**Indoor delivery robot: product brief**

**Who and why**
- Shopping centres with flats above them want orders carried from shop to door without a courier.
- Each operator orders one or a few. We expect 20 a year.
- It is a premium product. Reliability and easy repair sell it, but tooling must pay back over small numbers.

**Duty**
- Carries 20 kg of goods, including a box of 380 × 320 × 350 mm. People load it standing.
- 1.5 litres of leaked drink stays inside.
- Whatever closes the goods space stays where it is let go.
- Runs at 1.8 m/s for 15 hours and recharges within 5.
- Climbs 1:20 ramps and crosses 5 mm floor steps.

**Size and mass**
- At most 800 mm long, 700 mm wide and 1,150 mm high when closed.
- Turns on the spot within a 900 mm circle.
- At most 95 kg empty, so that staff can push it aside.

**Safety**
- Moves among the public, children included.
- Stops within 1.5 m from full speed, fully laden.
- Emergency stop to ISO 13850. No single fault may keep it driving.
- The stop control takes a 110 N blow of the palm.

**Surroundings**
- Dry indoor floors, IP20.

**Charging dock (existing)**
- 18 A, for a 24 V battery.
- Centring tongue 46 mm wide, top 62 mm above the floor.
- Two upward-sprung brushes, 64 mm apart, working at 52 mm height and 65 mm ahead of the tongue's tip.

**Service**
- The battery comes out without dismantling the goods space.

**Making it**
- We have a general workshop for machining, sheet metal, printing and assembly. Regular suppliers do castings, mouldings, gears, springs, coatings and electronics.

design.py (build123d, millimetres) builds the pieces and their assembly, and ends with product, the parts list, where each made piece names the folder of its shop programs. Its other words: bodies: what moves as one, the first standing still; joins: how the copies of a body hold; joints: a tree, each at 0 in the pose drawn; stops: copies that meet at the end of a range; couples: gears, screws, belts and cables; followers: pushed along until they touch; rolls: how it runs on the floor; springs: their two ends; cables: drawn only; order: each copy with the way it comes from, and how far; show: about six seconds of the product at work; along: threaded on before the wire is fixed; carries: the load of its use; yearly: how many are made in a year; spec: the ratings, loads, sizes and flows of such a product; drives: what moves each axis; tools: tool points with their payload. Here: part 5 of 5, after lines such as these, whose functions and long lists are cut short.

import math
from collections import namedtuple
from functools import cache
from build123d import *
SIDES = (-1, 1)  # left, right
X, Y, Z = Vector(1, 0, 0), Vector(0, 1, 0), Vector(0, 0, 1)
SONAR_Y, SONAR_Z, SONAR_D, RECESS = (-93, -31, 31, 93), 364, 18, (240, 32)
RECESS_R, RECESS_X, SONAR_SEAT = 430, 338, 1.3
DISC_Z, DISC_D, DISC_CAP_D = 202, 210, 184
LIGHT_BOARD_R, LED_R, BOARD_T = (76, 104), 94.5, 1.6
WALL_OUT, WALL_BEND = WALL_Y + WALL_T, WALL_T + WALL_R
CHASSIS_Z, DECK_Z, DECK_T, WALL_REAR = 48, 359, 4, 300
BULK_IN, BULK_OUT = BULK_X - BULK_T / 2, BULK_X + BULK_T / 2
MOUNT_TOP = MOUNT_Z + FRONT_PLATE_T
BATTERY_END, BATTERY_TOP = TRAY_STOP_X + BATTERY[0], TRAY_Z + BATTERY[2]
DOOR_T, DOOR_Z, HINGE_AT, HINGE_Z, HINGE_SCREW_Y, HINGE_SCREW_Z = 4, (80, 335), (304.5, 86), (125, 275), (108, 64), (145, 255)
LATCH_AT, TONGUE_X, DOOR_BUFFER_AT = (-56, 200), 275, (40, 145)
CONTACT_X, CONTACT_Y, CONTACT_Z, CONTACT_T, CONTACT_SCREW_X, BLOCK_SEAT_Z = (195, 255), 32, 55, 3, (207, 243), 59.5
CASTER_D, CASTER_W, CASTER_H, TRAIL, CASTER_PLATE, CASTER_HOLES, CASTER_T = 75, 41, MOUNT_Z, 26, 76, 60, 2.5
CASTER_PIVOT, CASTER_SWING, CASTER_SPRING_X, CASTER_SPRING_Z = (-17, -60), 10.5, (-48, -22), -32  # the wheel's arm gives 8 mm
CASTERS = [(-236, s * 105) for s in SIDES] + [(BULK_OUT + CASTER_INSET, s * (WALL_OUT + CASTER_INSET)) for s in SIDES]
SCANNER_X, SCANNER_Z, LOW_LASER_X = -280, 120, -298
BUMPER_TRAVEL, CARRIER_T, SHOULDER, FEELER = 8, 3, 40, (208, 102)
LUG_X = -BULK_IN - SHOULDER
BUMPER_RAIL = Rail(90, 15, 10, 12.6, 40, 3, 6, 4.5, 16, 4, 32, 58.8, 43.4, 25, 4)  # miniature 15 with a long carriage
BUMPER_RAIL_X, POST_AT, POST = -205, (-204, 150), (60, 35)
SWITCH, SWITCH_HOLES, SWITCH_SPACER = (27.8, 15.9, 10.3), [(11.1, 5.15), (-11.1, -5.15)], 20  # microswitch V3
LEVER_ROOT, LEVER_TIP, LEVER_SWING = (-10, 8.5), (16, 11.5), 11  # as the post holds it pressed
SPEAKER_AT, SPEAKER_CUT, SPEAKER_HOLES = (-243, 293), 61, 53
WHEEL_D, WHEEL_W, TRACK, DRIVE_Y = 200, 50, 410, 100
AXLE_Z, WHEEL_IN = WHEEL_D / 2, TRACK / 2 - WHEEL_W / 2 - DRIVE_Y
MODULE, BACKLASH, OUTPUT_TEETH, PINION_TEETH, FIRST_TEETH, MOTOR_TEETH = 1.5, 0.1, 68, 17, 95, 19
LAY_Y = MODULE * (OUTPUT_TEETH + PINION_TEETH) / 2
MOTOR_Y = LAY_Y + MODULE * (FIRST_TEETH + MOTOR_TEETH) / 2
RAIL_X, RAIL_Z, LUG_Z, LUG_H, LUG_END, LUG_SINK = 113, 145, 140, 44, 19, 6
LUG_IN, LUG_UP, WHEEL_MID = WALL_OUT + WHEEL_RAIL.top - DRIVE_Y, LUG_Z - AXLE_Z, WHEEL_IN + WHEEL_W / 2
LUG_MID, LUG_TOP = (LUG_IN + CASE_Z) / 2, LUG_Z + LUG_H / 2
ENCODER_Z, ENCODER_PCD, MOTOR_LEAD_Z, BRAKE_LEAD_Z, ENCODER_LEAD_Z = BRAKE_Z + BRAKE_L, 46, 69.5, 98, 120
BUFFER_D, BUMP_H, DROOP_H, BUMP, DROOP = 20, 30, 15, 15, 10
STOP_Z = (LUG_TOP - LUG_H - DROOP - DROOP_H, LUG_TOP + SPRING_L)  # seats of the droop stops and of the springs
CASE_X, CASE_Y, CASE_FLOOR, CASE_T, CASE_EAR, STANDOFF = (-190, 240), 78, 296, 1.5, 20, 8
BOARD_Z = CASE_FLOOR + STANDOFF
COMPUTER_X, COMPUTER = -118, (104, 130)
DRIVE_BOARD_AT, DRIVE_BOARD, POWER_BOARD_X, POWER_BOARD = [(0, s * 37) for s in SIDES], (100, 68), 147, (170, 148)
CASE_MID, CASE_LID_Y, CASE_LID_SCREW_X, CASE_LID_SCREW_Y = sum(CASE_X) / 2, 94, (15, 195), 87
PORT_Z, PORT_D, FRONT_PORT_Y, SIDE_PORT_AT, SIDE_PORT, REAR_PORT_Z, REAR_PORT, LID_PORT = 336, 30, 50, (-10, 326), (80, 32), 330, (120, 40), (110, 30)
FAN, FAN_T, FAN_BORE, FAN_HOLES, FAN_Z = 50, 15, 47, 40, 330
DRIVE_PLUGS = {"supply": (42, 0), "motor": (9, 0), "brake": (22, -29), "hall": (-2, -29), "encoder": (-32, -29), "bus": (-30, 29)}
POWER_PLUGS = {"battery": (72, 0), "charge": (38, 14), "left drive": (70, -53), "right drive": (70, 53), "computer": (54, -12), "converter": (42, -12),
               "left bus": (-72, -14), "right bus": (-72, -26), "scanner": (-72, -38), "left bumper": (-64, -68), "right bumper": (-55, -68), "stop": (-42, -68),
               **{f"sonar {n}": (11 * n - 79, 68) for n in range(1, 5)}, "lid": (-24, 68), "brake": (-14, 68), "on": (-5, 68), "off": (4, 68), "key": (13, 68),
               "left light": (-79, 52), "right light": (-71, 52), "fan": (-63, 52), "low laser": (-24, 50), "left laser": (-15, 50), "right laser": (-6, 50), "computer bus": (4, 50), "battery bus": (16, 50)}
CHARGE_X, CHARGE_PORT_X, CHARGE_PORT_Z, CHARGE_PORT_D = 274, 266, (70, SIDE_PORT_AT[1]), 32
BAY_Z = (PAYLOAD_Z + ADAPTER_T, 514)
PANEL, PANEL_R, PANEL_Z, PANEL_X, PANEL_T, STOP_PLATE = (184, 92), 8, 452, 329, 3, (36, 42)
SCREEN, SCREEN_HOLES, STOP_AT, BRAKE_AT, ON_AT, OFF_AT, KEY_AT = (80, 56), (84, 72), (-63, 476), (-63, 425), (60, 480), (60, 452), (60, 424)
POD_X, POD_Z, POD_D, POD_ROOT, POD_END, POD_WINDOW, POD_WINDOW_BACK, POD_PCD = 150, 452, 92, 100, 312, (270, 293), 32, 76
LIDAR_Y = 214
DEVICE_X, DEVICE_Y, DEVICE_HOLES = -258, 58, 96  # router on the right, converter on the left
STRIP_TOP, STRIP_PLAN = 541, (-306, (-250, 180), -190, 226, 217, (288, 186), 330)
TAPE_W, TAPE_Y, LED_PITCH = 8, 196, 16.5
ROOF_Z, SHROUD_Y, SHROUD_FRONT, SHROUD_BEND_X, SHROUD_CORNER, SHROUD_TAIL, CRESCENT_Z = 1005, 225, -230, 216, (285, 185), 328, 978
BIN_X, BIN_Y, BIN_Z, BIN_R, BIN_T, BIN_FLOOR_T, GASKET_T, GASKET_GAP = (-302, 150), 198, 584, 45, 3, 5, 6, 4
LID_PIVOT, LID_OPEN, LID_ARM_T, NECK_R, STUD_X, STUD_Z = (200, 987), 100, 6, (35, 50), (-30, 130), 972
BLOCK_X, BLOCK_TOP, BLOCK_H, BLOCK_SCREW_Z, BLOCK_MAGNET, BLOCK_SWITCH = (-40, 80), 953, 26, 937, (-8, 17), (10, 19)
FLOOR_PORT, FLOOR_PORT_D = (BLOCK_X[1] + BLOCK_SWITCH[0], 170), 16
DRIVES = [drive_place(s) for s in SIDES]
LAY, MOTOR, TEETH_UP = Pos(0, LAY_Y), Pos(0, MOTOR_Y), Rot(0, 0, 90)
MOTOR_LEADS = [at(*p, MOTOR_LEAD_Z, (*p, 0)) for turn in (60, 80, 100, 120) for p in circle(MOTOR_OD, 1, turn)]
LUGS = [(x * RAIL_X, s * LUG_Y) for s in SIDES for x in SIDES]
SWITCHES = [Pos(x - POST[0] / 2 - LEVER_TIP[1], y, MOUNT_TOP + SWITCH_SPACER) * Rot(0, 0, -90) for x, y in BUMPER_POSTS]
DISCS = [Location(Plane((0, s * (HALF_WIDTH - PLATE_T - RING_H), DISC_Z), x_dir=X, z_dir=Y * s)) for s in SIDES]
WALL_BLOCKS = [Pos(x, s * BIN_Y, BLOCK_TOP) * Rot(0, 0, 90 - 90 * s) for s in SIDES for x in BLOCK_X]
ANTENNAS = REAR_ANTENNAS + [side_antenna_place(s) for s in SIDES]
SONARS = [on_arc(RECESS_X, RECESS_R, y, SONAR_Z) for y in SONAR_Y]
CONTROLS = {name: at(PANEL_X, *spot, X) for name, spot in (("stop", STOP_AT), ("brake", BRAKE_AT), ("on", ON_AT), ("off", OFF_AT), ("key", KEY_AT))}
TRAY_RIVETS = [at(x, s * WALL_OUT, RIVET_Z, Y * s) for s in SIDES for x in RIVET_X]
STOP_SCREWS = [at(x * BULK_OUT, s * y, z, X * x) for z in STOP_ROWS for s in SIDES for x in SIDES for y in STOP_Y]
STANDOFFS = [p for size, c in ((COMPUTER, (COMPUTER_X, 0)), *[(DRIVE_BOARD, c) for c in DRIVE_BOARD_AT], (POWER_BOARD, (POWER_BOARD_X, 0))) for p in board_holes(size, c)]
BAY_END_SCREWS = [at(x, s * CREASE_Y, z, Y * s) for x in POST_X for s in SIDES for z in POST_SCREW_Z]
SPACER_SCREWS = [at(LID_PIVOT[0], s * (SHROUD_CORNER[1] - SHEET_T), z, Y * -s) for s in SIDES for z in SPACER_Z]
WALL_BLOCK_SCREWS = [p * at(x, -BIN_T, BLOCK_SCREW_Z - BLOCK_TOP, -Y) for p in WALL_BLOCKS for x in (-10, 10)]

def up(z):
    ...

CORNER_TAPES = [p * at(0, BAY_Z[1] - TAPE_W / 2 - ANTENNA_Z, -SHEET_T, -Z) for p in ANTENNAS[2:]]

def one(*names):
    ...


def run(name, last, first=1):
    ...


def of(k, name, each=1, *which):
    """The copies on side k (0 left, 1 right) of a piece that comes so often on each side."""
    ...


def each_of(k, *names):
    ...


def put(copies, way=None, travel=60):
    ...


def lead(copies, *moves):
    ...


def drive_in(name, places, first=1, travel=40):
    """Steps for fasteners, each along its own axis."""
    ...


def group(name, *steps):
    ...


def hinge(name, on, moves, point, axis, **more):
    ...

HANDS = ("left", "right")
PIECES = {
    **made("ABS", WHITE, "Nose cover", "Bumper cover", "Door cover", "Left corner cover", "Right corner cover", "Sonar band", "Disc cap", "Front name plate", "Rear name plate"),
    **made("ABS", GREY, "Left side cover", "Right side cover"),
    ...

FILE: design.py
BODIES = {
    "frame": one("Left wall"),
    "bumper": (one("Bumper carrier", "Bumper frame", "Bumper cover", "Front name plate") + run("Bumper screw", 4) + run("Post screw", 8)
               + [c for name in ("Plate tape", "Spring spigot", "Spigot nut", "Bumper post", "Bumper carriage") for c in run(name, 2)]),
    "door cover": one("Door cover", "Door frame", "Rear name plate") + run("Plate tape", 4, 3) + run("Cover magnet", 12, 9),
    "battery door": one("Battery door", "Hinge door leaf", "Latch body", "Latch nut") + run("Door buffer", 2) + run("Buffer nut", 2) + run("Hinge screw", 4, 3),
    "latch": one("Latch knob", "Latch tongue"),
    "lid": (one("Lid", "Front gasket", "Rear gasket", "Handle") + [c for name in ("Lid arm", "Lid splice", "Lid pin", "Handle screw", "Thrust washer") for c in run(name, 2)]
            + run("Lid stud", 4) + run("Lid nut", 4) + run("Disc spring", 8) + run("Jam nut", 4)),
}
JOINTS = [
    # The bumper runs on two ball carriages; its switches let go after 2.5 mm, or if a lead breaks
    {"name": "bumper", "type": "slide", "on": "frame", "moves": "bumper", "at": [POST_AT[0], 0, MOUNT_TOP + BUMPER_RAIL.top], "axis": list(X), "range": [0, BUMPER_TRAVEL]},
    # On each pin the jam nuts set about 1600 N on two friction washers: 7.5 N m in all, against the lid's 4.2, so that it stays at any angle
    hinge("lid", "frame", "lid", (LID_PIVOT[0], 0, LID_PIVOT[1]), Y, range=[0, LID_OPEN], holds_by=["Friction washer-1", "Lid arm-1"]),
    # Four magnets hold the door cover on the heads of the ear screws
    {"name": "door cover", "type": "slide", "on": "frame", "moves": "door cover", "at": [WALL_REAR, 0, DISC_Z], "axis": list(X), "range": [0, 250], "loose": True},
    hinge("battery door", "frame", "battery door", (*HINGE_AT, HINGE_Z[0]), Z, range=[0, 130], after={"latch": 90}, holds_by="hand"),
    hinge("latch", "battery door", "latch", (WALL_REAR, *LATCH_AT), X, range=[0, 90], holds_by=["Latch knob-1", "Latch body-1"]),
]
STOPS = [{"joint": "bumper", "at": 0, "between": one("Spring spigot", "Bulkhead")}, {"joint": "bumper", "at": BUMPER_TRAVEL, "between": one("Bumper carrier", "Bulkhead")}]
STOPS += [{"joint": "lid", "at": 0, "between": one("Lid arm", "Wall block")}, {"joint": "lid", "at": LID_OPEN, "between": one("Lid arm", "Hinge bar")}]
JOINS = [
    *[[*one(f"{name} frame", f"{name} cover"), "glue"] for name in ("Nose", "Bumper", "Door")],
    *[[tape, copy, "glue"] for k, pair in enumerate((one("Front name plate", "Bumper cover"), one("Rear name plate", "Door cover"))) for tape in of(k, "Plate tape", 2) for copy in pair],
    *[[magnet, "Door frame-1", "glue"] for magnet in run("Cover magnet", 12, 9)],
    *[[standoff, "Controller case-1", "press"] for standoff in run("Standoff", len(STANDOFFS))],
    *[[nut, "Controller case-1", "press"] for nut in run("Fan nut", 4)],
    *[[insert, "Contact block-1", "press"] for insert in run("Contact insert", 4)],
    *[[tape, "Cargo floor-1", "glue"] for tape in run("LED tape", 2)],
    *[[stud, "Lid-1", "press"] for stud in run("Lid stud", 4)],
    *[[copy, "Lid-1", "glue"] for copy in one("Front gasket", "Rear gasket") + run("Lid splice", 2)],
    *[[f"Lid magnet-{n}", f"Wall block-{n}", "glue"] for n in range(1, 5)],
    *[[nut, "Cargo floor-1", "press"] for nut in run("Floor nut", 10)],
    *[[nut, "Plinth-1", "press"] for nut in run("Bin nut", 6)],
    ["Latch tongue-1", "Latch knob-1", "press"],
    ["Lid switch-1", "Wall block-4", "glue"], ["Roof cap-1", "Hinge bar-1", "glue"], ["Light strip-1", "Cargo floor-1", "glue"],
    ["Bin back-1", "Bin wall-1", "glue"], ["Bin back-1", "Bin floor-1", "glue"], ["Bin floor-1", "Bin wall-1", "glue"], ["Spill tray-1", "Bin floor-1", "rests"],
]
COUPLES, SPRINGS, MOTORS, FOLLOWERS = [], [], [], []

for k, (s, hand) in enumerate(zip(SIDES, HANDS)):
    title, carrier = hand.capitalize(), f"{hand} drive"
    BODIES[carrier] = (each_of(k, "Gear case", "Gear cover", "Output housing", "Motor housing", "End shield", "Motor cap", "Stator", "Windings", "Brake body", "Encoder body", "Pinion bearing outer", "Shield bearing outer", "Wave washer", "Shaft seal")
                       + [c for name, n in (("Output bearing outer", 2), ("Shaft bearing outer", 2), ("Dowel", 2), ("Gear cover screw", 5), ("Output screw", 4), ("Motor screw", 4), ("Brake screw", 3),
                                            ("Encoder ear screw", 2), ("Motor cap screw", 2), ("Lead bush", 4), ("Wheel carriage", 2), ("Lug screw", 8), ("Bump stop", 2)) for c in of(k, name, n)])
    BODIES[f"{hand} wheel"] = (each_of(k, "Output shaft", "Output gear", "Wheel hub", "Tyre", "Gear spacer", "Gear circlip", "Wheel washer", "Wheel lock washer", "Wheel screw")
                               + of(k, "Output key", 2) + of(k, "Output bearing inner", 2) + of(k, "Wheel rim", 2) + of(k, "Rim screw", 4) + of(k, "Rim nut", 4))
    BODIES[f"{hand} layshaft"] = each_of(k, "Pinion shaft", "First gear", "Layshaft key", "Pinion bearing inner") + of(k, "Shaft bearing inner", 2, 1)
    BODIES[f"{hand} rotor"] = each_of(k, "Rotor shaft", "Rotor", "Motor pinion", "Pinion key", "Brake key", "Brake disc", "Encoder disc", "Encoder screw", "Shield bearing inner") + of(k, "Shaft bearing inner", 2, 2)
    BODIES[f"{hand} switch"] = of(k, "Switch lever")
    FOLLOWERS += [{"joint": f"{hand} switch", "between": each_of(k, "Switch lever", "Bumper post"), "toward": 1}]
    # Each drive unit rises and falls on two upright rails, so that neither driving nor braking changes the load on its wheel
    JOINTS += [{"name": f"{hand} suspension", "type": "slide", "on": "frame", "moves": carrier, "at": [0, s * (DRIVE_Y + LUG_IN), LUG_Z], "axis": list(Z), "range": [-DROOP, BUMP]},
               hinge(f"{hand} switch", "frame", f"{hand} switch", (SWITCHES[k] * Pos(*LEVER_ROOT, SWITCH[2] / 2)).position, Z, range=[0, LEVER_SWING]),
               *[hinge(f"{hand} {name}", carrier, f"{hand} {name}", (0, s * TRACK / 2, AXLE_Z + y), Y) for name, y in (("wheel", 0), ("layshaft", LAY_Y), ("rotor", MOTOR_Y))]]
    STOPS += [{"joint": f"{hand} suspension", "at": -DROOP, "between": of(k, "Gear case") + of(k, "Droop stop", 2, 1)},
              {"joint": f"{hand} suspension", "at": BUMP, "between": of(k, "Bump stop", 2, 1) + of(k + 2, "Bump stop", 2, 1)}]
    COUPLES += [{"follows": f"{hand} layshaft", "drive": f"{hand} wheel", "ratio": -OUTPUT_TEETH / PINION_TEETH, "between": each_of(k, "Pinion shaft", "Output gear")},
                {"follows": f"{hand} rotor", "drive": f"{hand} layshaft", "ratio": -FIRST_TEETH / MOTOR_TEETH, "between": each_of(k, "Motor pinion", "First gear")}]
    SPRINGS += [*[{"copy": f"Suspension spring-{n + 1}", "from": [carrier, [*LUGS[n], LUG_TOP]], "to": ["frame", [*LUGS[n], STOP_Z[1]]]} for n in (2 * k, 2 * k + 1)],
                {"copy": f"Bumper spring-{k + 1}", "from": ["bumper", [LUG_X, s * FEELER[0], FEELER[1]]], "to": ["frame", [-BULK_OUT, s * FEELER[0], FEELER[1]]]}]
    MOTORS += [{"joint": f"{hand} wheel", "by": each_of(k, "Stator", "Rotor"), "rated": 13, "peak": 20, "speed": 1032, "brake": True}]
    JOINS += [[*each_of(k, a, b), how] for a, b, how in (
        ("Stator", "Motor housing", "glue"), ("Rotor", "Rotor shaft", "glue"), ("Motor pinion", "Rotor shaft", "press"), ("First gear", "Pinion shaft", "press"),
        ("Shaft seal", "Output housing", "press"), ("Shield bearing inner", "Rotor shaft", "press"), ("Disc cap", "Light ring", "glue"))]
    JOINS += [[copy, *of(k, holder), "press"] for holder, held in (
        ("Gear case", of(k, "Shaft bearing outer", 2, 2) + of(k, "Dowel", 2)), ("Output housing", of(k, "Output bearing outer", 2)), ("Output shaft", of(k, "Output bearing inner", 2)),
        ("Pinion shaft", of(k, "Shaft bearing inner", 2, 1) + of(k, "Pinion bearing inner")), ("Rotor shaft", of(k, "Shaft bearing inner", 2, 2)), ("Motor housing", of(k, "Lead bush", 4))) for copy in held]
    JOINS += [[nut, f"{title} wall-1", "press"] for nut in of(k, "Bar nut", 4) + of(k, "Ear nut", 2) + of(k, "Rail nut", 6)] + [[nut, f"{title} bay side-1", "press"] for nut in of(k, "Bay side nut", 3)]
    JOINS += [[f"{title} band rib-1", "Sonar band-1", "glue"], [*one(f"{title} corner rib", f"{title} corner cover"), "glue"], *[[copy, f"{title} side cover-1", "glue"] for copy in each_of(k, "Light ring", "Slot filler")],
              [*of(k, "Corner LED tape"), f"{title} bay side-1", "glue"], *[[block, f"{title} shroud-1", "glue"] for block in of(k, "Wall block", 2) + of(k, "Post block")]]
    for cup, magnet, screw in zip(of(k, "Magnet cup", 4), of(k, "Cover magnet", 4), of(k, "Striker screw", 4)):
        JOINS += [[cup, f"{title} side cover-1", "glue"], [magnet, cup, "glue"], [magnet, screw, "magnet"]]
for n, (x, y) in enumerate(CASTERS, 1):
    BODIES |= {f"caster {n}": [f"Caster fork-{n}"], f"caster arm {n}": [f"Caster arm-{n}"], f"caster wheel {n}": [f"Caster wheel-{n}"]}
    JOINTS += [hinge(f"swivel {n}", "frame", f"caster {n}", (x, y, CASTER_H), Z),
               hinge(f"caster arm {n}", f"caster {n}", f"caster arm {n}", (x + CASTER_PIVOT[0], y, CASTER_H + CASTER_PIVOT[1]), -Y, range=[0, CASTER_SWING]),
               hinge(f"caster wheel {n}", f"caster arm {n}", f"caster wheel {n}", (x + TRAIL, y, CASTER_D / 2), Y)]
    STOPS += [{"joint": f"caster arm {n}", "at": end, "between": [f"Caster arm-{n}", f"Caster fork-{n}"]} for end in (0, CASTER_SWING)]
    SPRINGS += [{"copy": f"Caster spring-{n}", **{end: [body, [x + along, y, CASTER_H + CASTER_SPRING_Z]] for end, body, along in zip(("from", "to"), (f"caster {n}", f"caster arm {n}"), CASTER_SPRING_X)}}]


def side_steps(k):
    """One side of the chassis: its wall, rails, bulkheads and brackets."""
    out, title = Y * SIDES[k], HANDS[k].capitalize()
    return group(f"{HANDS[k]} side", put([f"{title} wall-1"]), put(of(k, "Bar nut", 4), -Z, 10), put(of(k, "Ear nut", 2), -X, 10), put(of(k, "Rail nut", 6), -out, 10),
                 put(of(k, "Drive grommet") + run("Wall grommet", 2 * k), out, 12), put(each_of(k, "Battery runner", "Battery guide"), -out, 20), put(of(k, "Guide screw", 6), -out, 25),
                 put(of(k, "Wheel rail", 2), out, 20), put(of(k, "Wheel rail screw", 6), out, 30), put(of(k, "Wheel carriage", 2), Z, 115),
                 put(of(k, "Bulkhead", 2), out, 60), put(of(k, "Wall screw", 6), -out, 30),
                 put(of(k, "Caster bracket"), out, 160), put(of(k, "Bracket wall screw", 2), -out, 30), put(of(k, "Bracket nut", 2), out, 20), put(of(k, "Bracket bulkhead screw", 2), X, 120),
                 put(of(k, "Stop bracket", 2), out, 140), *stop_screw_steps(k), put(of(k, "Droop stop", 2), Z, 20), put(of(k, "Striker screw", 4), out, 20),
                 *([put(one("Loudspeaker"), out, 80), put(run("Speaker screw", 4), out, 15)] if k else []))


def stop_screw_steps(n):
    return drive_in("Stop screw", STOP_SCREWS[4 * n:4 * n + 4], 4 * n + 1, 25)


def drive_steps(k):
    """Motor, brake, encoder, gearbox and wheel, built on the bench as one service unit."""
    out, hand = Y * SIDES[k], HANDS[k]

    def rings(name, each, n):
        return of(k, f"{name} bearing outer", each, n) + of(k, f"{name} bearing inner", each, n)

    return [
        # A sleeve on the outer ring presses shaft and bearing into the housing; the second bearing goes in by both rings, with the shaft's end on the anvil
        group(f"{hand} output shaft", put(of(k, "Output shaft")), put(rings("Output", 2, 2), -out, 80)),
        group(f"{hand} output", put(of(k, "Output housing")), put([f"@{hand} output shaft"], out, 90), put(rings("Output", 2, 1), -out, 45),
              put(of(k, "Shaft seal"), out, 40), put(of(k, "Gear spacer"), -out, 30), put(of(k, "Output key", 2), Z, 45)),
        group(f"{hand} layshaft", put(of(k, "Pinion shaft")), put(of(k, "Layshaft key"), Z, 20), put(of(k, "First gear"), -out, 25),
              put(rings("Shaft", 2, 1), -out, 12), put(rings("Pinion", 1, 1), out, 12)),
        group(f"{hand} rotor", put(of(k, "Rotor shaft")), put(of(k, "Rotor"), out, 80), put(rings("Shield", 1, 1), out, 55), put(of(k, "Brake key"), Z, 30)),
        group(f"{hand} stator", put(of(k, "Motor housing")), put(each_of(k, "Stator", "Windings"), out, 30), *drive_in("Lead bush", [DRIVES[k] * p for p in MOTOR_LEADS], 4 * k + 1, 15)),
        group(f"{hand} shield", put(of(k, "End shield")), put(of(k, "Wave washer"), -out, 12)),
        group(f"{hand} wheel", put(of(k, "Wheel rim", 2, 1)), put(of(k, "Tyre"), out, 50), put(of(k, "Wheel rim", 2, 2), out, 40), put(of(k, "Wheel hub"), out, 40),
              put(of(k, "Rim screw", 4), out, 40), put(of(k, "Rim nut", 4), -out, 30)),
        group(f"{hand} drive", put(of(k, "Gear case")), put(of(k, "Dowel", 2), -out, 15), put(rings("Shaft", 2, 2), out, 15),
              put([f"@{hand} output"], out, 40), put(of(k, "Output screw", 4), out, 90), put(of(k, "Output gear"), -out, 45), put(of(k, "Gear circlip"), -out, 25), put([f"@{hand} layshaft"], -out, 50),
              put([f"@{hand} rotor"], out, 45), lead(of(k, "Pinion key"), Z * 5, out * -20), put(of(k, "Motor pinion"), -out, 25), put([f"@{hand} stator"], out, 85), put([f"@{hand} shield"], out, 55),
              put(of(k, "Motor screw", 4), out, 90), put(each_of(k, "Brake body", "Brake disc"), out, 45), put(of(k, "Brake screw", 3), out, 55), put(each_of(k, "Encoder body", "Encoder disc"), out, 20),
              put(of(k, "Encoder screw"), X * -SIDES[k], 30), put(of(k, "Encoder ear screw", 2), out, 20),
              put(of(k, "Motor cap"), out, 50), put(of(k, "Motor cap screw", 2), out, 60), put(of(k, "Gear cover"), -out, 15), put(of(k, "Gear cover screw", 5), -out, 25),
              put([f"@{hand} wheel"], out, 60), put(of(k, "Wheel washer"), out, 15), put(of(k, "Wheel lock washer"), out, 15), put(of(k, "Wheel screw"), out, 30), put(of(k, "Bump stop", 2), Z, 30)),
        *[group(f"{hand} spring seat {n}", put(of(k + 2, "Stop bracket", 2, n)), put(of(k + 2, "Bump stop", 2, n), -Z, 15)) for n in (1, 2)],
        put([f"@{hand} drive"], out, 160), put(of(k, "Lug screw", 8), out, 120), lead(of(k, "Suspension spring", 2), Z * 35, out * 140),
        *[lead([f"@{hand} spring seat {n}"], Z * 35, out * 140) for n in (1, 2)], *stop_screw_steps(k + 2),
    ]


def cover_steps(k):
    out, hand, title = Y * SIDES[k], HANDS[k], HANDS[k].capitalize()
    return [group(f"{hand} light", put(of(k, "Light ring")), put(of(k, "Disc cap"), out, 10), put(of(k, "Light board"), -out, 15), put(of(k, "Light board screw", 4), -out, 15)),
            *[group(f"cup {n}", put([f"Magnet cup-{n}"]), put([f"Cover magnet-{n}"], -out, 12)) for n in range(4 * k + 1, 4 * k + 5)],
            group(f"{hand} side cover", put([f"{title} side cover-1"]), put([f"@{hand} light"], -out, 20), put(of(k, "Slot filler"), -out, 20), *[put([f"@cup {n}"], -out, 25) for n in range(4 * k + 1, 4 * k + 5)]),
            put([f"@{hand} side cover"], out, 100)]


def side_laser_steps(k):
    out, hand = Y * SIDES[k], HANDS[k]
    return [group(f"{hand} side laser", put(of(k, "Laser bracket")), put(of(k, "Side laser"), out, 20), put(of(k, "Side laser screw", 2), -out, 15)),
            put([f"@{hand} side laser"], Z, 160), put(of(k, "Laser bracket screw", 2), Z, 160)]


def bay_side_steps(k):
    out, hand, title = Y * SIDES[k], HANDS[k], HANDS[k].capitalize()
    return [group(f"{hand} bay side", put([f"{title} bay side-1"]), put(of(k, "Bay side nut", 3), Z, 10), put(of(k, "Laser guard"), out, 20), put(of(k, "Guard screw", 4), -out, 25),
                  *antenna_steps(k + 3, *of(k, "Side antenna")), put(of(k, "Corner LED tape"), Plane(CORNER_TAPES[k]).z_dir, 10)),
            put([f"@{hand} bay side"], out, 120), put(of(k, "Bay side screw", 3), -Z, 40)]


def shroud_steps(k):
    out, hand = Y * SIDES[k], HANDS[k]
    return [group(f"{hand} shroud", put([f"{hand.capitalize()} shroud-1"]), *[put([f"@block {2 * k + n}"], -out, 20) for n in (1, 2)], put(of(k, "Post block"), -out, 20)),
            put([f"@{hand} shroud"], out, 60), put(of(k, "Shroud screw", 3), Z, 20), put(of(k, "Post block screw"), -out, 25)]


def lid_pin_steps(k):
    stack = of(k, "Friction washer", 2, 2) + of(k, "Thrust washer") + of(k, "Disc spring", 4) + of(k, "Jam nut", 2)
    return [put(of(k, "Friction washer", 2, 1), Z, 40), *[put([copy], Y * -SIDES[k], 30) for copy in of(k, "Lid pin") + stack]]


def antenna_steps(n, antenna):
    out = Plane(ANTENNAS[n - 1]).z_dir
    return [put([f"Antenna socket-{n}"], -out, 20), put([f"Antenna nut-{n}"], out, 15), put([antenna], out, 15)]


ORDER = [
    # chassis and casters
    side_steps(0), side_steps(1),
    group("contact block", put(one("Contact block")), put(run("Contact insert", 4), -Z, 10), put(run("Charging contact", 2), -Z, 15), put(run("Contact screw", 4), -Z, 25)),
    group("tray", put(one("Battery tray")), put(["@contact block"], -Z, 30), put(run("Contact block screw", 2), -Z, 30), put(one("Dock guide"), -Z, 30), put(run("Dock guide screw", 2), -Z, 30)),
    put(["@tray"]), put(["@left side"], -Y, 60), put(["@right side"], Y, 60), *drive_in("Tray rivet", TRAY_RIVETS, travel=20),
    group("front plate", put(one("Front plate")), put(one("Low laser"), -Z, 20), put(run("Low laser screw", 2), Z, 30), put(run("Scanner spacer", 4), Z, 10),
          put(one("Scanner body", "Scanner head"), Z, 20), put(run("Scanner screw", 4), -Z, 30), put(one("Laser skid"), -Z, 80), put(run("Skid screw", 2), -Z, 20),
          put(run("Bumper rail", 2), Z, 20), put(run("Bumper rail screw", 6), Z, 20), put(run("Bumper carriage", 2), X, 80)),
    put(["@front plate"], -X, 200), put(run("Cheek screw", 6), Z, 20),
    *[put(each_of(k, "Caster plate", "Caster fork", "Caster arm", "Caster spring", "Caster wheel"), -Z, 110) for k in range(4)],
    *[lead(run(f"{end} caster screw", 8)[n::2], Z * -20, Y * (12 * s), Z * -90) for end in ("Front", "Rear") for n, s in enumerate(SIDES)], put(run("Caster nut", 8), Z, 20),
    # bumper
    put(run("Bumper post", 2), Z, 30), put(run("Switch spacer", 4), Z, 30), *[put(each_of(k, "Bumper switch", "Switch lever"), Z, 50) for k in (0, 1)], put(run("Switch screw", 4), Z, 50),
    put(run("Spring spigot", 2), X, 60), put(run("Bumper spring", 2), -X, 60),
    group("bumper", put(one("Bumper cover")), put(one("Bumper frame"), X, 100), put(run("Plate tape", 2), -X, 10), put(one("Front name plate"), -X, 20),
          put(one("Bumper carrier"), Z, 40), put(run("Bumper screw", 4), Z, 20)),
    put(["@bumper"], -X, 250), put(run("Post screw", 8), Z, 60), put(run("Spigot nut", 2), -X, 15),
    # drives
    *drive_steps(0), *drive_steps(1),
    # deck, controller and fixed covers
    put(one("Deck"), Z, 30), put(run("Deck screw", 8), Z, 25), put(run("Load bar", 2), Z, 30), put(run("Bar screw", 8), Z, 45),
    group("controller", put(one("Controller case")), put(run("Standoff", len(STANDOFFS)), -Z, 15), put(run("Front grommet", 2), -X, 10), put(one("Rear grommet"), X, 10),
          put(run("Fan nut", 4), -X, 10), put(one("Fan"), X, 20), put(run("Fan screw", 4), X, 30),
          put(one("Computer", "Power board") + run("Drive board", 2), Z, 80), put(run("Board screw", len(STANDOFFS)), Z, 80)),
    put(["@controller"], Z, 100), put(run("Controller screw", 4), Z, 30),
    group("nose", put(one("Nose cover")), put(one("Nose frame"), X, 100), put(one("Slot ceiling"), -Z, 20), put(run("Ceiling screw", 4), -Z, 20)),
    put(["@nose"], -X, 250),
    group("band", put(one("Sonar band")), *drive_in("Sonar ring", SONARS, travel=15), *drive_in("Sonar", SONARS), *drive_in("Sonar nut", [p * Rot(180, 0, 0) for p in SONARS], travel=30),
          put(one("Left band rib", "Right band rib"), -X, 60)),
    put(["@band"], X, 120), put(run("Cover screw", 5), Z, 30),
    put(one("Left band side"), -Y, 50), put(one("Right band side"), Y, 50), put(run("Band side screw", 4), -Z, 30),
    # battery
    put(one("Battery"), X, 480),
    group("battery door", put(one("Battery door")), put(one("Latch body", "Latch knob"), X, 35), put(one("Latch nut"), -X, 30), put(run("Door buffer", 2), -X, 25), put(run("Buffer nut", 2), X, 20),
          put(one("Hinge frame leaf", "Hinge door leaf"), X, 15), put(run("Hinge screw", 4, 3), X, 15)),
    put(["@battery door"], X, 100), lead(one("Latch tongue"), X * -3.3, Y * -170), put(run("Hinge screw", 2), X, 50),
    *[step for title in ("Left", "Right") for step in (group(f"{title} corner", put(one(f"{title} corner cover")), put(one(f"{title} corner rib"), -X, 120)), put([f"@{title} corner"], X, 120))],
    put(run("Ear screw", 4), X, 50),
    # equipment bay
    group("panel", put(one("Panel housing")), put(one("Screen"), -X, 25), put(run("Screen screw", 4), -X, 20), put(one("Stop button plate"), X, 20),
          put(one("Stop button body", "Stop button head"), X, 55), put(one("Stop button nut"), -X, 45),
          *[put([f"Button body-{n}", f"{name} button-1"], X, 45) for n, name in enumerate(("Brake", "On", "Off"), 1)], put(one("Key switch"), X, 45), put(run("Button nut", 4), -X, 35)),
    group("bay rear", put(one("Bay rear")), *antenna_steps(1, "Rear antenna-1"), *antenna_steps(2, "Rear antenna-2")),
    group("bay frame", put(one("Adapter plate")), put(run("Bay post", 4), Z, 20), put(run("Bay post screw", 4), -Z, 30), put(one("Router", "Converter"), Z, 20), put(run("Device screw", 4), Z, 40),
          put(["@panel"], Z, 20), put(run("Panel washer", 4), Z, 20), put(run("Panel screw", 4), Z, 140)),
    put(["@bay frame"], Z, 30), put(run("Adapter screw", 4), Z, 40), put(one("Bay front"), -X, 160), put(["@bay rear"], X, 130), *drive_in("Bay end screw", BAY_END_SCREWS, travel=25),
    *side_laser_steps(0), *side_laser_steps(1), put(one("Light strip"), Z, 130),
    # cargo section
    group("cargo floor", put(one("Cargo floor")), put(run("Floor nut", 10), -Z, 10), put(one("Floor grommet"), Z, 10), put(run("Hinge post", 2), Z, 20), put(run("Hinge post screw", 4), -Z, 25),
          put(run("LED tape", 2), -Z, 10)),
    put(["@cargo floor"], Z, 120), put(run("Floor screw", 4), Z, 25), put(one("Rear shroud"), X, 180), put(of(0, "Shroud spacer", 2) + of(1, "Shroud spacer", 2), -X, 40), *drive_in("Spacer screw", SPACER_SCREWS),
    group("plinth", put(one("Plinth")), put(run("Bin nut", 6), -Z, 10)), put(["@plinth"], Z, 30), put(run("Plinth screw", 4), Z, 50),
    *[group(f"block {n}", put([f"Wall block-{n}"]), put([f"Lid magnet-{n}"], Z, 10), *([put(one("Lid switch"), -Z, 40)] if n == 4 else [])) for n in range(1, 5)],
    *shroud_steps(0), *shroud_steps(1),
    group("bin", put(one("Bin floor")), put(one("Bin wall"), -X, 480), put(one("Bin back"), X, 20)),
    put(["@bin"], Z, 450), put(run("Bin screw", 6), Z, 20), *drive_in("Wall block screw", WALL_BLOCK_SCREWS, travel=25), put(one("Spill tray"), Z, 450),
    group("lid", put(one("Lid")), *[put(of(k, "Lid stud", 2), Y * s, 15) for k, s in enumerate(SIDES)], put(one("Rear gasket"), -Z, 70), put(one("Front gasket"), -Z, 70),
          put(one("Handle"), -X, 15), put(run("Handle screw", 2), X, 15),
          *[step for k, s in enumerate(SIDES) for step in (put(of(k, "Lid splice"), Y * -s, 10), put(of(k, "Lid arm"), Y * -s, 15), put(of(k, "Lid nut", 2), Y * -s, 15))]),
    put(["@lid"], Z, 100), *lid_pin_steps(0), *lid_pin_steps(1),
    put(one("Hinge bar"), Z, 30), put(run("Hinge bar screw", 4), Z, 30), put(one("Roof cap"), Z, 50),
    # the upper body is plugged in, and the controller closed, through the open sides of the bay
    *[group(f"controller lid {n}", put([f"Controller lid-{n}"]), put([f"Lid edging-{n}"], X * way, 20)) for n, way in ((1, 1), (2, -1))],
    lead(["@controller lid 2"], Z * 40, X * -130, Y * -400), lead(["@controller lid 1"], Z * 40, Y * -400), put(run("Controller lid screw", 8), Z, 40), *bay_side_steps(0), *bay_side_steps(1),
    # covers on magnets
    *cover_steps(0), *cover_steps(1),
    group("door cover", put(one("Door frame")), put(run("Cover magnet", 12, 9), -X, 15), put(one("Door cover"), X, 60), put(run("Plate tape", 4, 3), X, 10), put(one("Rear name plate"), X, 20)),
    put(["@door cover"], X, 60),
]

LANE_Z, PLUG_Z = 352, BOARD_Z + BOARD_T  # cables cross the controller under its lid
LOOP_Z = 376  # the drives' cables hang in loose loops through the deck's openings, and follow the suspension


def cable(d, *points, finish="black rubber", starts_on="frame"):
    """Straight runs between the points, with bends of four diameters where there is room."""
    p = [Vector(q) for q in points]
    ways, runs = [(b - a).normalized() for a, b in zip(p, p[1:])], [(b - a).length for a, b in zip(p, p[1:])]
    needs = [0, *[4 * d * math.tan(math.radians(a.get_angle(b) / 2)) + 1 for a, b in zip(ways, ways[1:])], 0]
    shares = [0.95 * length / max(a + b, 0.95 * length) for length, a, b in zip(runs, needs, needs[1:])]  # two bends share a short run by their need
    through = [[starts_on, p[0] + ways[0] * along, ways[0]] for along in ((0,) if starts_on == "frame" else (0, 15))]
    for k in range(1, len(p) - 1):
        back = needs[k] * min(shares[k - 1], shares[k])
        through += [["frame", p[k] - ways[k - 1] * back, ways[k - 1]], ["frame", p[k] + ways[k] * back, ways[k]]]
    through.append(["frame", p[-1], ways[-1]])
    return {"d": d, "finish": finish, "through": [[body, list(spot), list(way)] for body, spot, way in through]}


def to_plug(centre, spot, high=7, aside=0):
    x, y, _ = Vector(centre) + Vector(spot) + X * aside
    return [(x, y, LANE_Z + high / 5), (x, y, PLUG_Z + high)]


def to_power(name, *more):
    return to_plug((POWER_BOARD_X, 0), POWER_PLUGS[name], *more)


def to_drive(k, name, *more):
    return to_plug(DRIVE_BOARD_AT[k], DRIVE_PLUGS[name], *more)


def to_computer(x, y):
    return [(COMPUTER_X + x, y, LANE_Z), (COMPUTER_X + x, y, BOARD_Z + 20)]


def side_port(s, dx, dz=0):
    return [(SIDE_PORT_AT[0] + dx, s * y, SIDE_PORT_AT[1] + dz) for y in (WALL_OUT + 22, CASE_Y - 16)]


def port_to_drive(k, name, dx, dz):
    """A plug right behind the port is reached in one bend, the others by way of the lane."""
    (outer, inner), (above, plug) = side_port(SIDES[k], dx, dz), to_drive(k, name)
    return [outer, (*plug[:2], inner[2]), plug] if math.dist(inner[:2], plug[:2]) < 20 else [outer, inner, above, plug]


def front_port(s, dy=0, dz=0):
    return [(CASE_X[0] - x, s * FRONT_PORT_Y + dy, PORT_Z + dz) for x in (22, -16)]


def rear_port(y, dz=0, out=22):
    return [(CASE_X[1] + x, y, REAR_PORT_Z + dz) for x in (out, -16)]


def loop(x, y):
    return [(x, y, LOOP_Z), (x, y, SIDE_PORT_AT[1] + 4)]


def lid_port(y, dx=0, z=440):
    return [(CASE_MID + dx, y, high) for high in (z, LANE_Z - 4)]


SOCKET_X, SOCKET_Y, SOCKET_Z, ROUTER_Z, CONVERTER_Z, POLES = BATTERY_END + 9, 45, BATTERY_TOP - 15, BAY_Z[0] + 25, BAY_Z[0] + 22, ("black rubber", "red rubber")
CABLES = [
    *[cable(5.5, (SOCKET_X, 3 * s - SOCKET_Y, SOCKET_Z), *rear_port(3 * s - SOCKET_Y, 6, SOCKET_X - CASE_X[1]), *to_power("battery", 16, 3.6 * s), finish=colour) for s, colour in zip(SIDES, POLES)],
    cable(4, (SOCKET_X, SOCKET_Y - 8, SOCKET_Z), *rear_port(SOCKET_Y - 8, 9, SOCKET_X - CASE_X[1]), *to_power("battery bus")),
    *[cable(4.5, (CHARGE_X - 6, s * CONTACT_Y, CONTACT_Z), (CHARGE_PORT_X - 3 * s, s * CONTACT_Y + 16, CHARGE_PORT_Z[0] - 5), (CHARGE_PORT_X - 3 * s, WALL_OUT + 18, CHARGE_PORT_Z[0] - 5),
            *[(CHARGE_PORT_X - 3 * s, y, CHARGE_PORT_Z[1]) for y in (WALL_OUT + 18, SOCKET_Y + 4 + 3 * s)], (CASE_X[1] - 16, SOCKET_Y + 4 + 3 * s, CHARGE_PORT_Z[1]), *to_power("charge", 16, 3.6 * s), finish=colour)
      for s, colour in zip(SIDES, POLES)],
    cable(5, (SCANNER_X + 68, 20, SCANNER_Z + 52), (SCANNER_X + 68, 20, 260), *front_port(1, -4, 4), (-60, 20, LANE_Z), *to_power("scanner")),
    cable(4, (SCANNER_X + 68, -20, SCANNER_Z + 52), (SCANNER_X + 68, -20, 260), *front_port(-1, -4, 4), *to_computer(-40, -30)),
    *[cable(3.5, (LOW_LASER_X + 8 + 3 * s, -31, 92), (LOW_LASER_X + 8 + 3 * s, 3 * s - 50, 94), (-140, 3 * s - 50, 96), (-140, 3 * s - 50, 240), (-212, 3 * s - 50, 260), *front_port(-1, 3 * s, -3), *way)
      for s, way in zip(SIDES, (to_computer(-25, -49), [(-150, -20, LANE_Z), *to_power("low laser")]))],
    cable(3, (SPEAKER_AT[0], WALL_OUT - 33, SPEAKER_AT[1]), (SPEAKER_AT[0], 40, SPEAKER_AT[1]), (SPEAKER_AT[0], 40, PORT_Z), *front_port(1, 3, -2), *to_computer(-25, 49)),
    cable(2, (CASE_X[0] + CASE_T + FAN_T, 22, FAN_Z + 12), (-150, 30, LANE_Z), *to_power("fan")),
    *[cable(2.5, (place * up(SONAR_SEAT - 24)).position, (place * up(-42)).position - Z * 3, *rear_port(y / 20, 12), *to_power(f"sonar {n}")) for n, (place, y) in enumerate(zip(SONARS, SONAR_Y), 1)],
    cable(4, *to_power("computer", 10)[::-1], *to_computer(44, 48)),
    cable(3, *to_power("computer bus")[::-1], *to_computer(44, 30)),
    cable(4, (CONTROLS["stop"] * up(-40)).position, *lid_port(-30, 5, STOP_AT[1]), *to_power("stop")),
    *[cable(2.5, (CONTROLS[name] * up(-28)).position, *lid_port(y, 5, CONTROLS[name].position.Z), *to_power(name)) for name, y in (("brake", -24), ("on", 22), ("off", 26), ("key", 30))],
    cable(4, (PANEL_X - PANEL_T - 8 - BOARD_T, 0, PANEL_Z), *lid_port(0, 0, PANEL_Z), *to_computer(44, 10)),
    cable(4, (DEVICE_X + 30, DEVICE_Y, ROUTER_Z), (DEVICE_X + 30, DEVICE_Y, 445), *lid_port(15, -5, 445), *to_computer(-10, 49)),
    cable(4, (DEVICE_X + 15, -DEVICE_Y, CONVERTER_Z), (DEVICE_X + 15, -DEVICE_Y, 455), *lid_port(-15, -5, 455), *to_power("converter", 10)),
    cable(3, *[(DEVICE_X + 18, s * (DEVICE_Y - 40), CONVERTER_Z - 10) for s in SIDES]),
    cable(2.5, (WALL_BLOCKS[3] * Pos(*BLOCK_SWITCH, -31)).position, (FLOOR_PORT[0], BIN_Y + BLOCK_SWITCH[1], 570), (*FLOOR_PORT, 570), (*FLOOR_PORT, 500), *lid_port(35, 0, 500), *to_power("lid")),
    *[cable(2.5, *[(DEVICE_X + 10 * n - 25, DEVICE_Y + math.copysign(30, place.position.Y), z) for z in (ROUTER_Z, 490 + 4 * n)],
            (190, math.copysign(120, place.position.Y), 490 + 4 * n), *way, (place * up(-20)).position, (place * up(-12)).position)
      for n, (place, way) in enumerate(zip(ANTENNAS, [[], [], *[[(205, s * 200, 478), (222, s * 203, 470)] for s in SIDES]]))],
]
for k, (s, hand) in enumerate(zip(SIDES, HANDS)):
    carrier, axle = f"{hand} drive", AXLE_Z + MOTOR_Y
    *phases, hall = [DRIVES[k] * MOTOR * p for p in MOTOR_LEADS[::s]]
    switch_x = SWITCHES[k].position.X - SWITCH[1] / 2 - 6
    CABLES += [
        *[cable(5, *to_power(carrier, 16, -3.6 * pole)[::-1], *to_plug(Vector(DRIVE_BOARD_AT[k]) + (0, 3.6 * pole), DRIVE_PLUGS["supply"], 16), finish=colour) for pole, colour in zip(SIDES, POLES)],
        cable(4.5, *to_power(f"{hand} bus")[::-1], *to_drive(k, "bus")),
        *[cable(4.5, (phase * up(-11)).position, (phase * up(88)).position, *loop(-95, s * (160 + 6 * n)), *side_port(s, 6 * s * (1 - n) - 12, 2),
                *to_plug(Vector(DRIVE_BOARD_AT[k]) + (0, 10 * (n - 1)), DRIVE_PLUGS["motor"], 18), starts_on=carrier, finish="orange rubber") for n, phase in enumerate(phases)],
        cable(2.5, (hall * up(-12)).position, (hall * up(88)).position, *loop(95, s * 152), *port_to_drive(k, "hall", 14, 2), starts_on=carrier),
        *[cable(3, (0, s * (DRIVE_Y + y), axle + r), (0, s * (DRIVE_Y + y - lean), LOOP_Z), *loop(55, s * (y + 80)), *port_to_drive(k, name, 20, dz), starts_on=carrier)
          for name, y, r, lean, dz in (("brake", BRAKE_LEAD_Z, 28, 0, -1), ("encoder", ENCODER_LEAD_Z, 24, 11, 4))],
        cable(3, (LED_R - 10, s * (DISCS[1].position.Y - BOARD_T - 6), DISC_Z), (LED_R - 10, s * 212, DISC_Z), (LED_R - 10, s * 212, PORT_Z), *side_port(s, 26, 2), *to_power(f"{hand} light")),
        cable(3, (switch_x, s * (POST_AT[1] + 6), SWITCHES[k].position.Z + 5), (switch_x - 12, s * (POST_AT[1] + 12), 134), (switch_x - 4, s * 180, 124), (-170, s * 180, 100), (-120, s * 172, 100),
              (-120, s * 172, PORT_Z), *side_port(s, -26, 2), *to_power(f"{hand} bumper")),
        *[cable(3.5, (POD_X - 30, s * (LIDAR_Y + 12), POD_Z + dx), (POD_X - 50, s * (LIDAR_Y + 12), POD_Z + dx), (POD_X - 50, s * 120, POD_Z + dx), *lid_port(s * 43, dx, POD_Z + dx - 10), *way)
          for dx, way in ((4, to_power(f"{hand} laser")), (-4, to_computer(20, s * 49)))],
        cable(2.5, *[(DEVICE_X - 15, s * 25 - DEVICE_Y, z) for z in (CONVERTER_Z, 512)], (-190, s * 140, 520), *[(-10 * LED_PITCH, s * TAPE_Y, z) for z in (524, STRIP_TOP - 1.8)]),
        cable(2, *[(11 * LED_PITCH, s * TAPE_Y, z) for z in (STRIP_TOP - 1.8, 526)], (CORNER_TAPES[k] * up(14)).position, (CORNER_TAPES[k] * up(1.8)).position),
    ]

product = {
    "name": "Indoor delivery robot",
    "yearly": 20,
    "pieces": PIECES,
    "bodies": BODIES,
    "joins": JOINS,
    "joints": JOINTS,
    "stops": STOPS,
    "couples": COUPLES,
    "followers": FOLLOWERS,
    "springs": SPRINGS,
    "drives": MOTORS,
    "tools": [{"on": "Spill tray-1", "at": [sum(BIN_X) / 2, 0, BIN_Z + 100], "payload_kg": 20}],
    "carries": [{"on": ["Spill tray-1"], "newtons": 200}],
    "rolls": {"along": list(-X), "wheels": [[f"{hand} wheel", f"Tyre-{k}"] for k, hand in enumerate(HANDS, 1)] + [[f"caster wheel {n}", f"Caster wheel-{n}"] for n in range(1, 5)]},
    # Battery rail, 25.6 V, 72 Ah: red and black 6 mm2 leads to the power board. The on button wakes the pack through its data cable; the off button and the key switch are inputs of the board.
    # Charging, 18 A: the contacts reach the pack through an ideal diode and a 25 A fuse, so a flat or sleeping pack charges and the contacts are dead off the dock.
    # Stop circuit, two channels: each coil of two force-guided relays runs through one contact of the stop button and one output of the scanner. Their make contacts in series feed the safe rail.
    # Their break contacts in series must be shut for a start, and the controller reads them, both stop contacts and both scanner outputs. A latch relay keeps a pressed stop until the on button is pushed.
    # The bumper switches, in series, drop both relays too; the controller can then arm them for two seconds at a time, to back off.
    # Safe rail, 24 V, 2 A fuse: brakes (0.4 A each to open, then held at 12 V by the drive boards), the drives' gate drivers, and their precharge and relay coils. Either stop relay thus takes the torque off and lets the brakes close.
    # Motor rails, one for each drive (20 A peak), 25 A fuse and a 30 A relay that closes once the drive is precharged; a diode across it returns braking current to the pack.
    # Each drive board feeds its motor (three orange 2.5 mm2 leads), switches its brake, reads its Hall sensors and encoder (5 V), and passes the encoder on to the scanner, which picks its field by speed and direction.
    # Sensor rail, 24 V, 5 A fuse: scanner, low laser, side lasers, bumper and lid switches, brake button (which frees the brakes only), and the drives' logic, which stays alive through a stop.
    # Computer rail, 24 V, 5 A fuse: computer with screen and loudspeaker (1.3 A), and the converter (12 V: router and LED tapes, 0.7 A from this rail).
    # 12 V, 2 A from the power board: sonars, light discs and fan, 0.7 A together.
    # The computer has Ethernet to the four lasers and the router (four coaxial leads to the antennas), and CAN to the boards and the battery.
    "cables": CABLES,
    "order": ORDER,
    "show": [{"move": {"roll": 450}, "seconds": 1.8}, {"light": True, "seconds": 0.5}, {"move": {"lid": LID_OPEN}, "seconds": 1.2}, {"move": {"lid": 0}, "seconds": 1.2}, {"move": {"roll": 800}, "seconds": 1.5}],
    "spec": {"size": [None, 2 * POD_END, ROOF_Z], "grams": 80000, "volts": 24, "ip": 20, "run_hours": 15,  # the base's 62 kg and an estimated 18 kg for the upper body
             "loads": [{"on": "Stop button body-1", "newtons": 110, "way": list(-X), "at": [PANEL_X + 12, *STOP_AT]}]},  # a blow of the palm
}
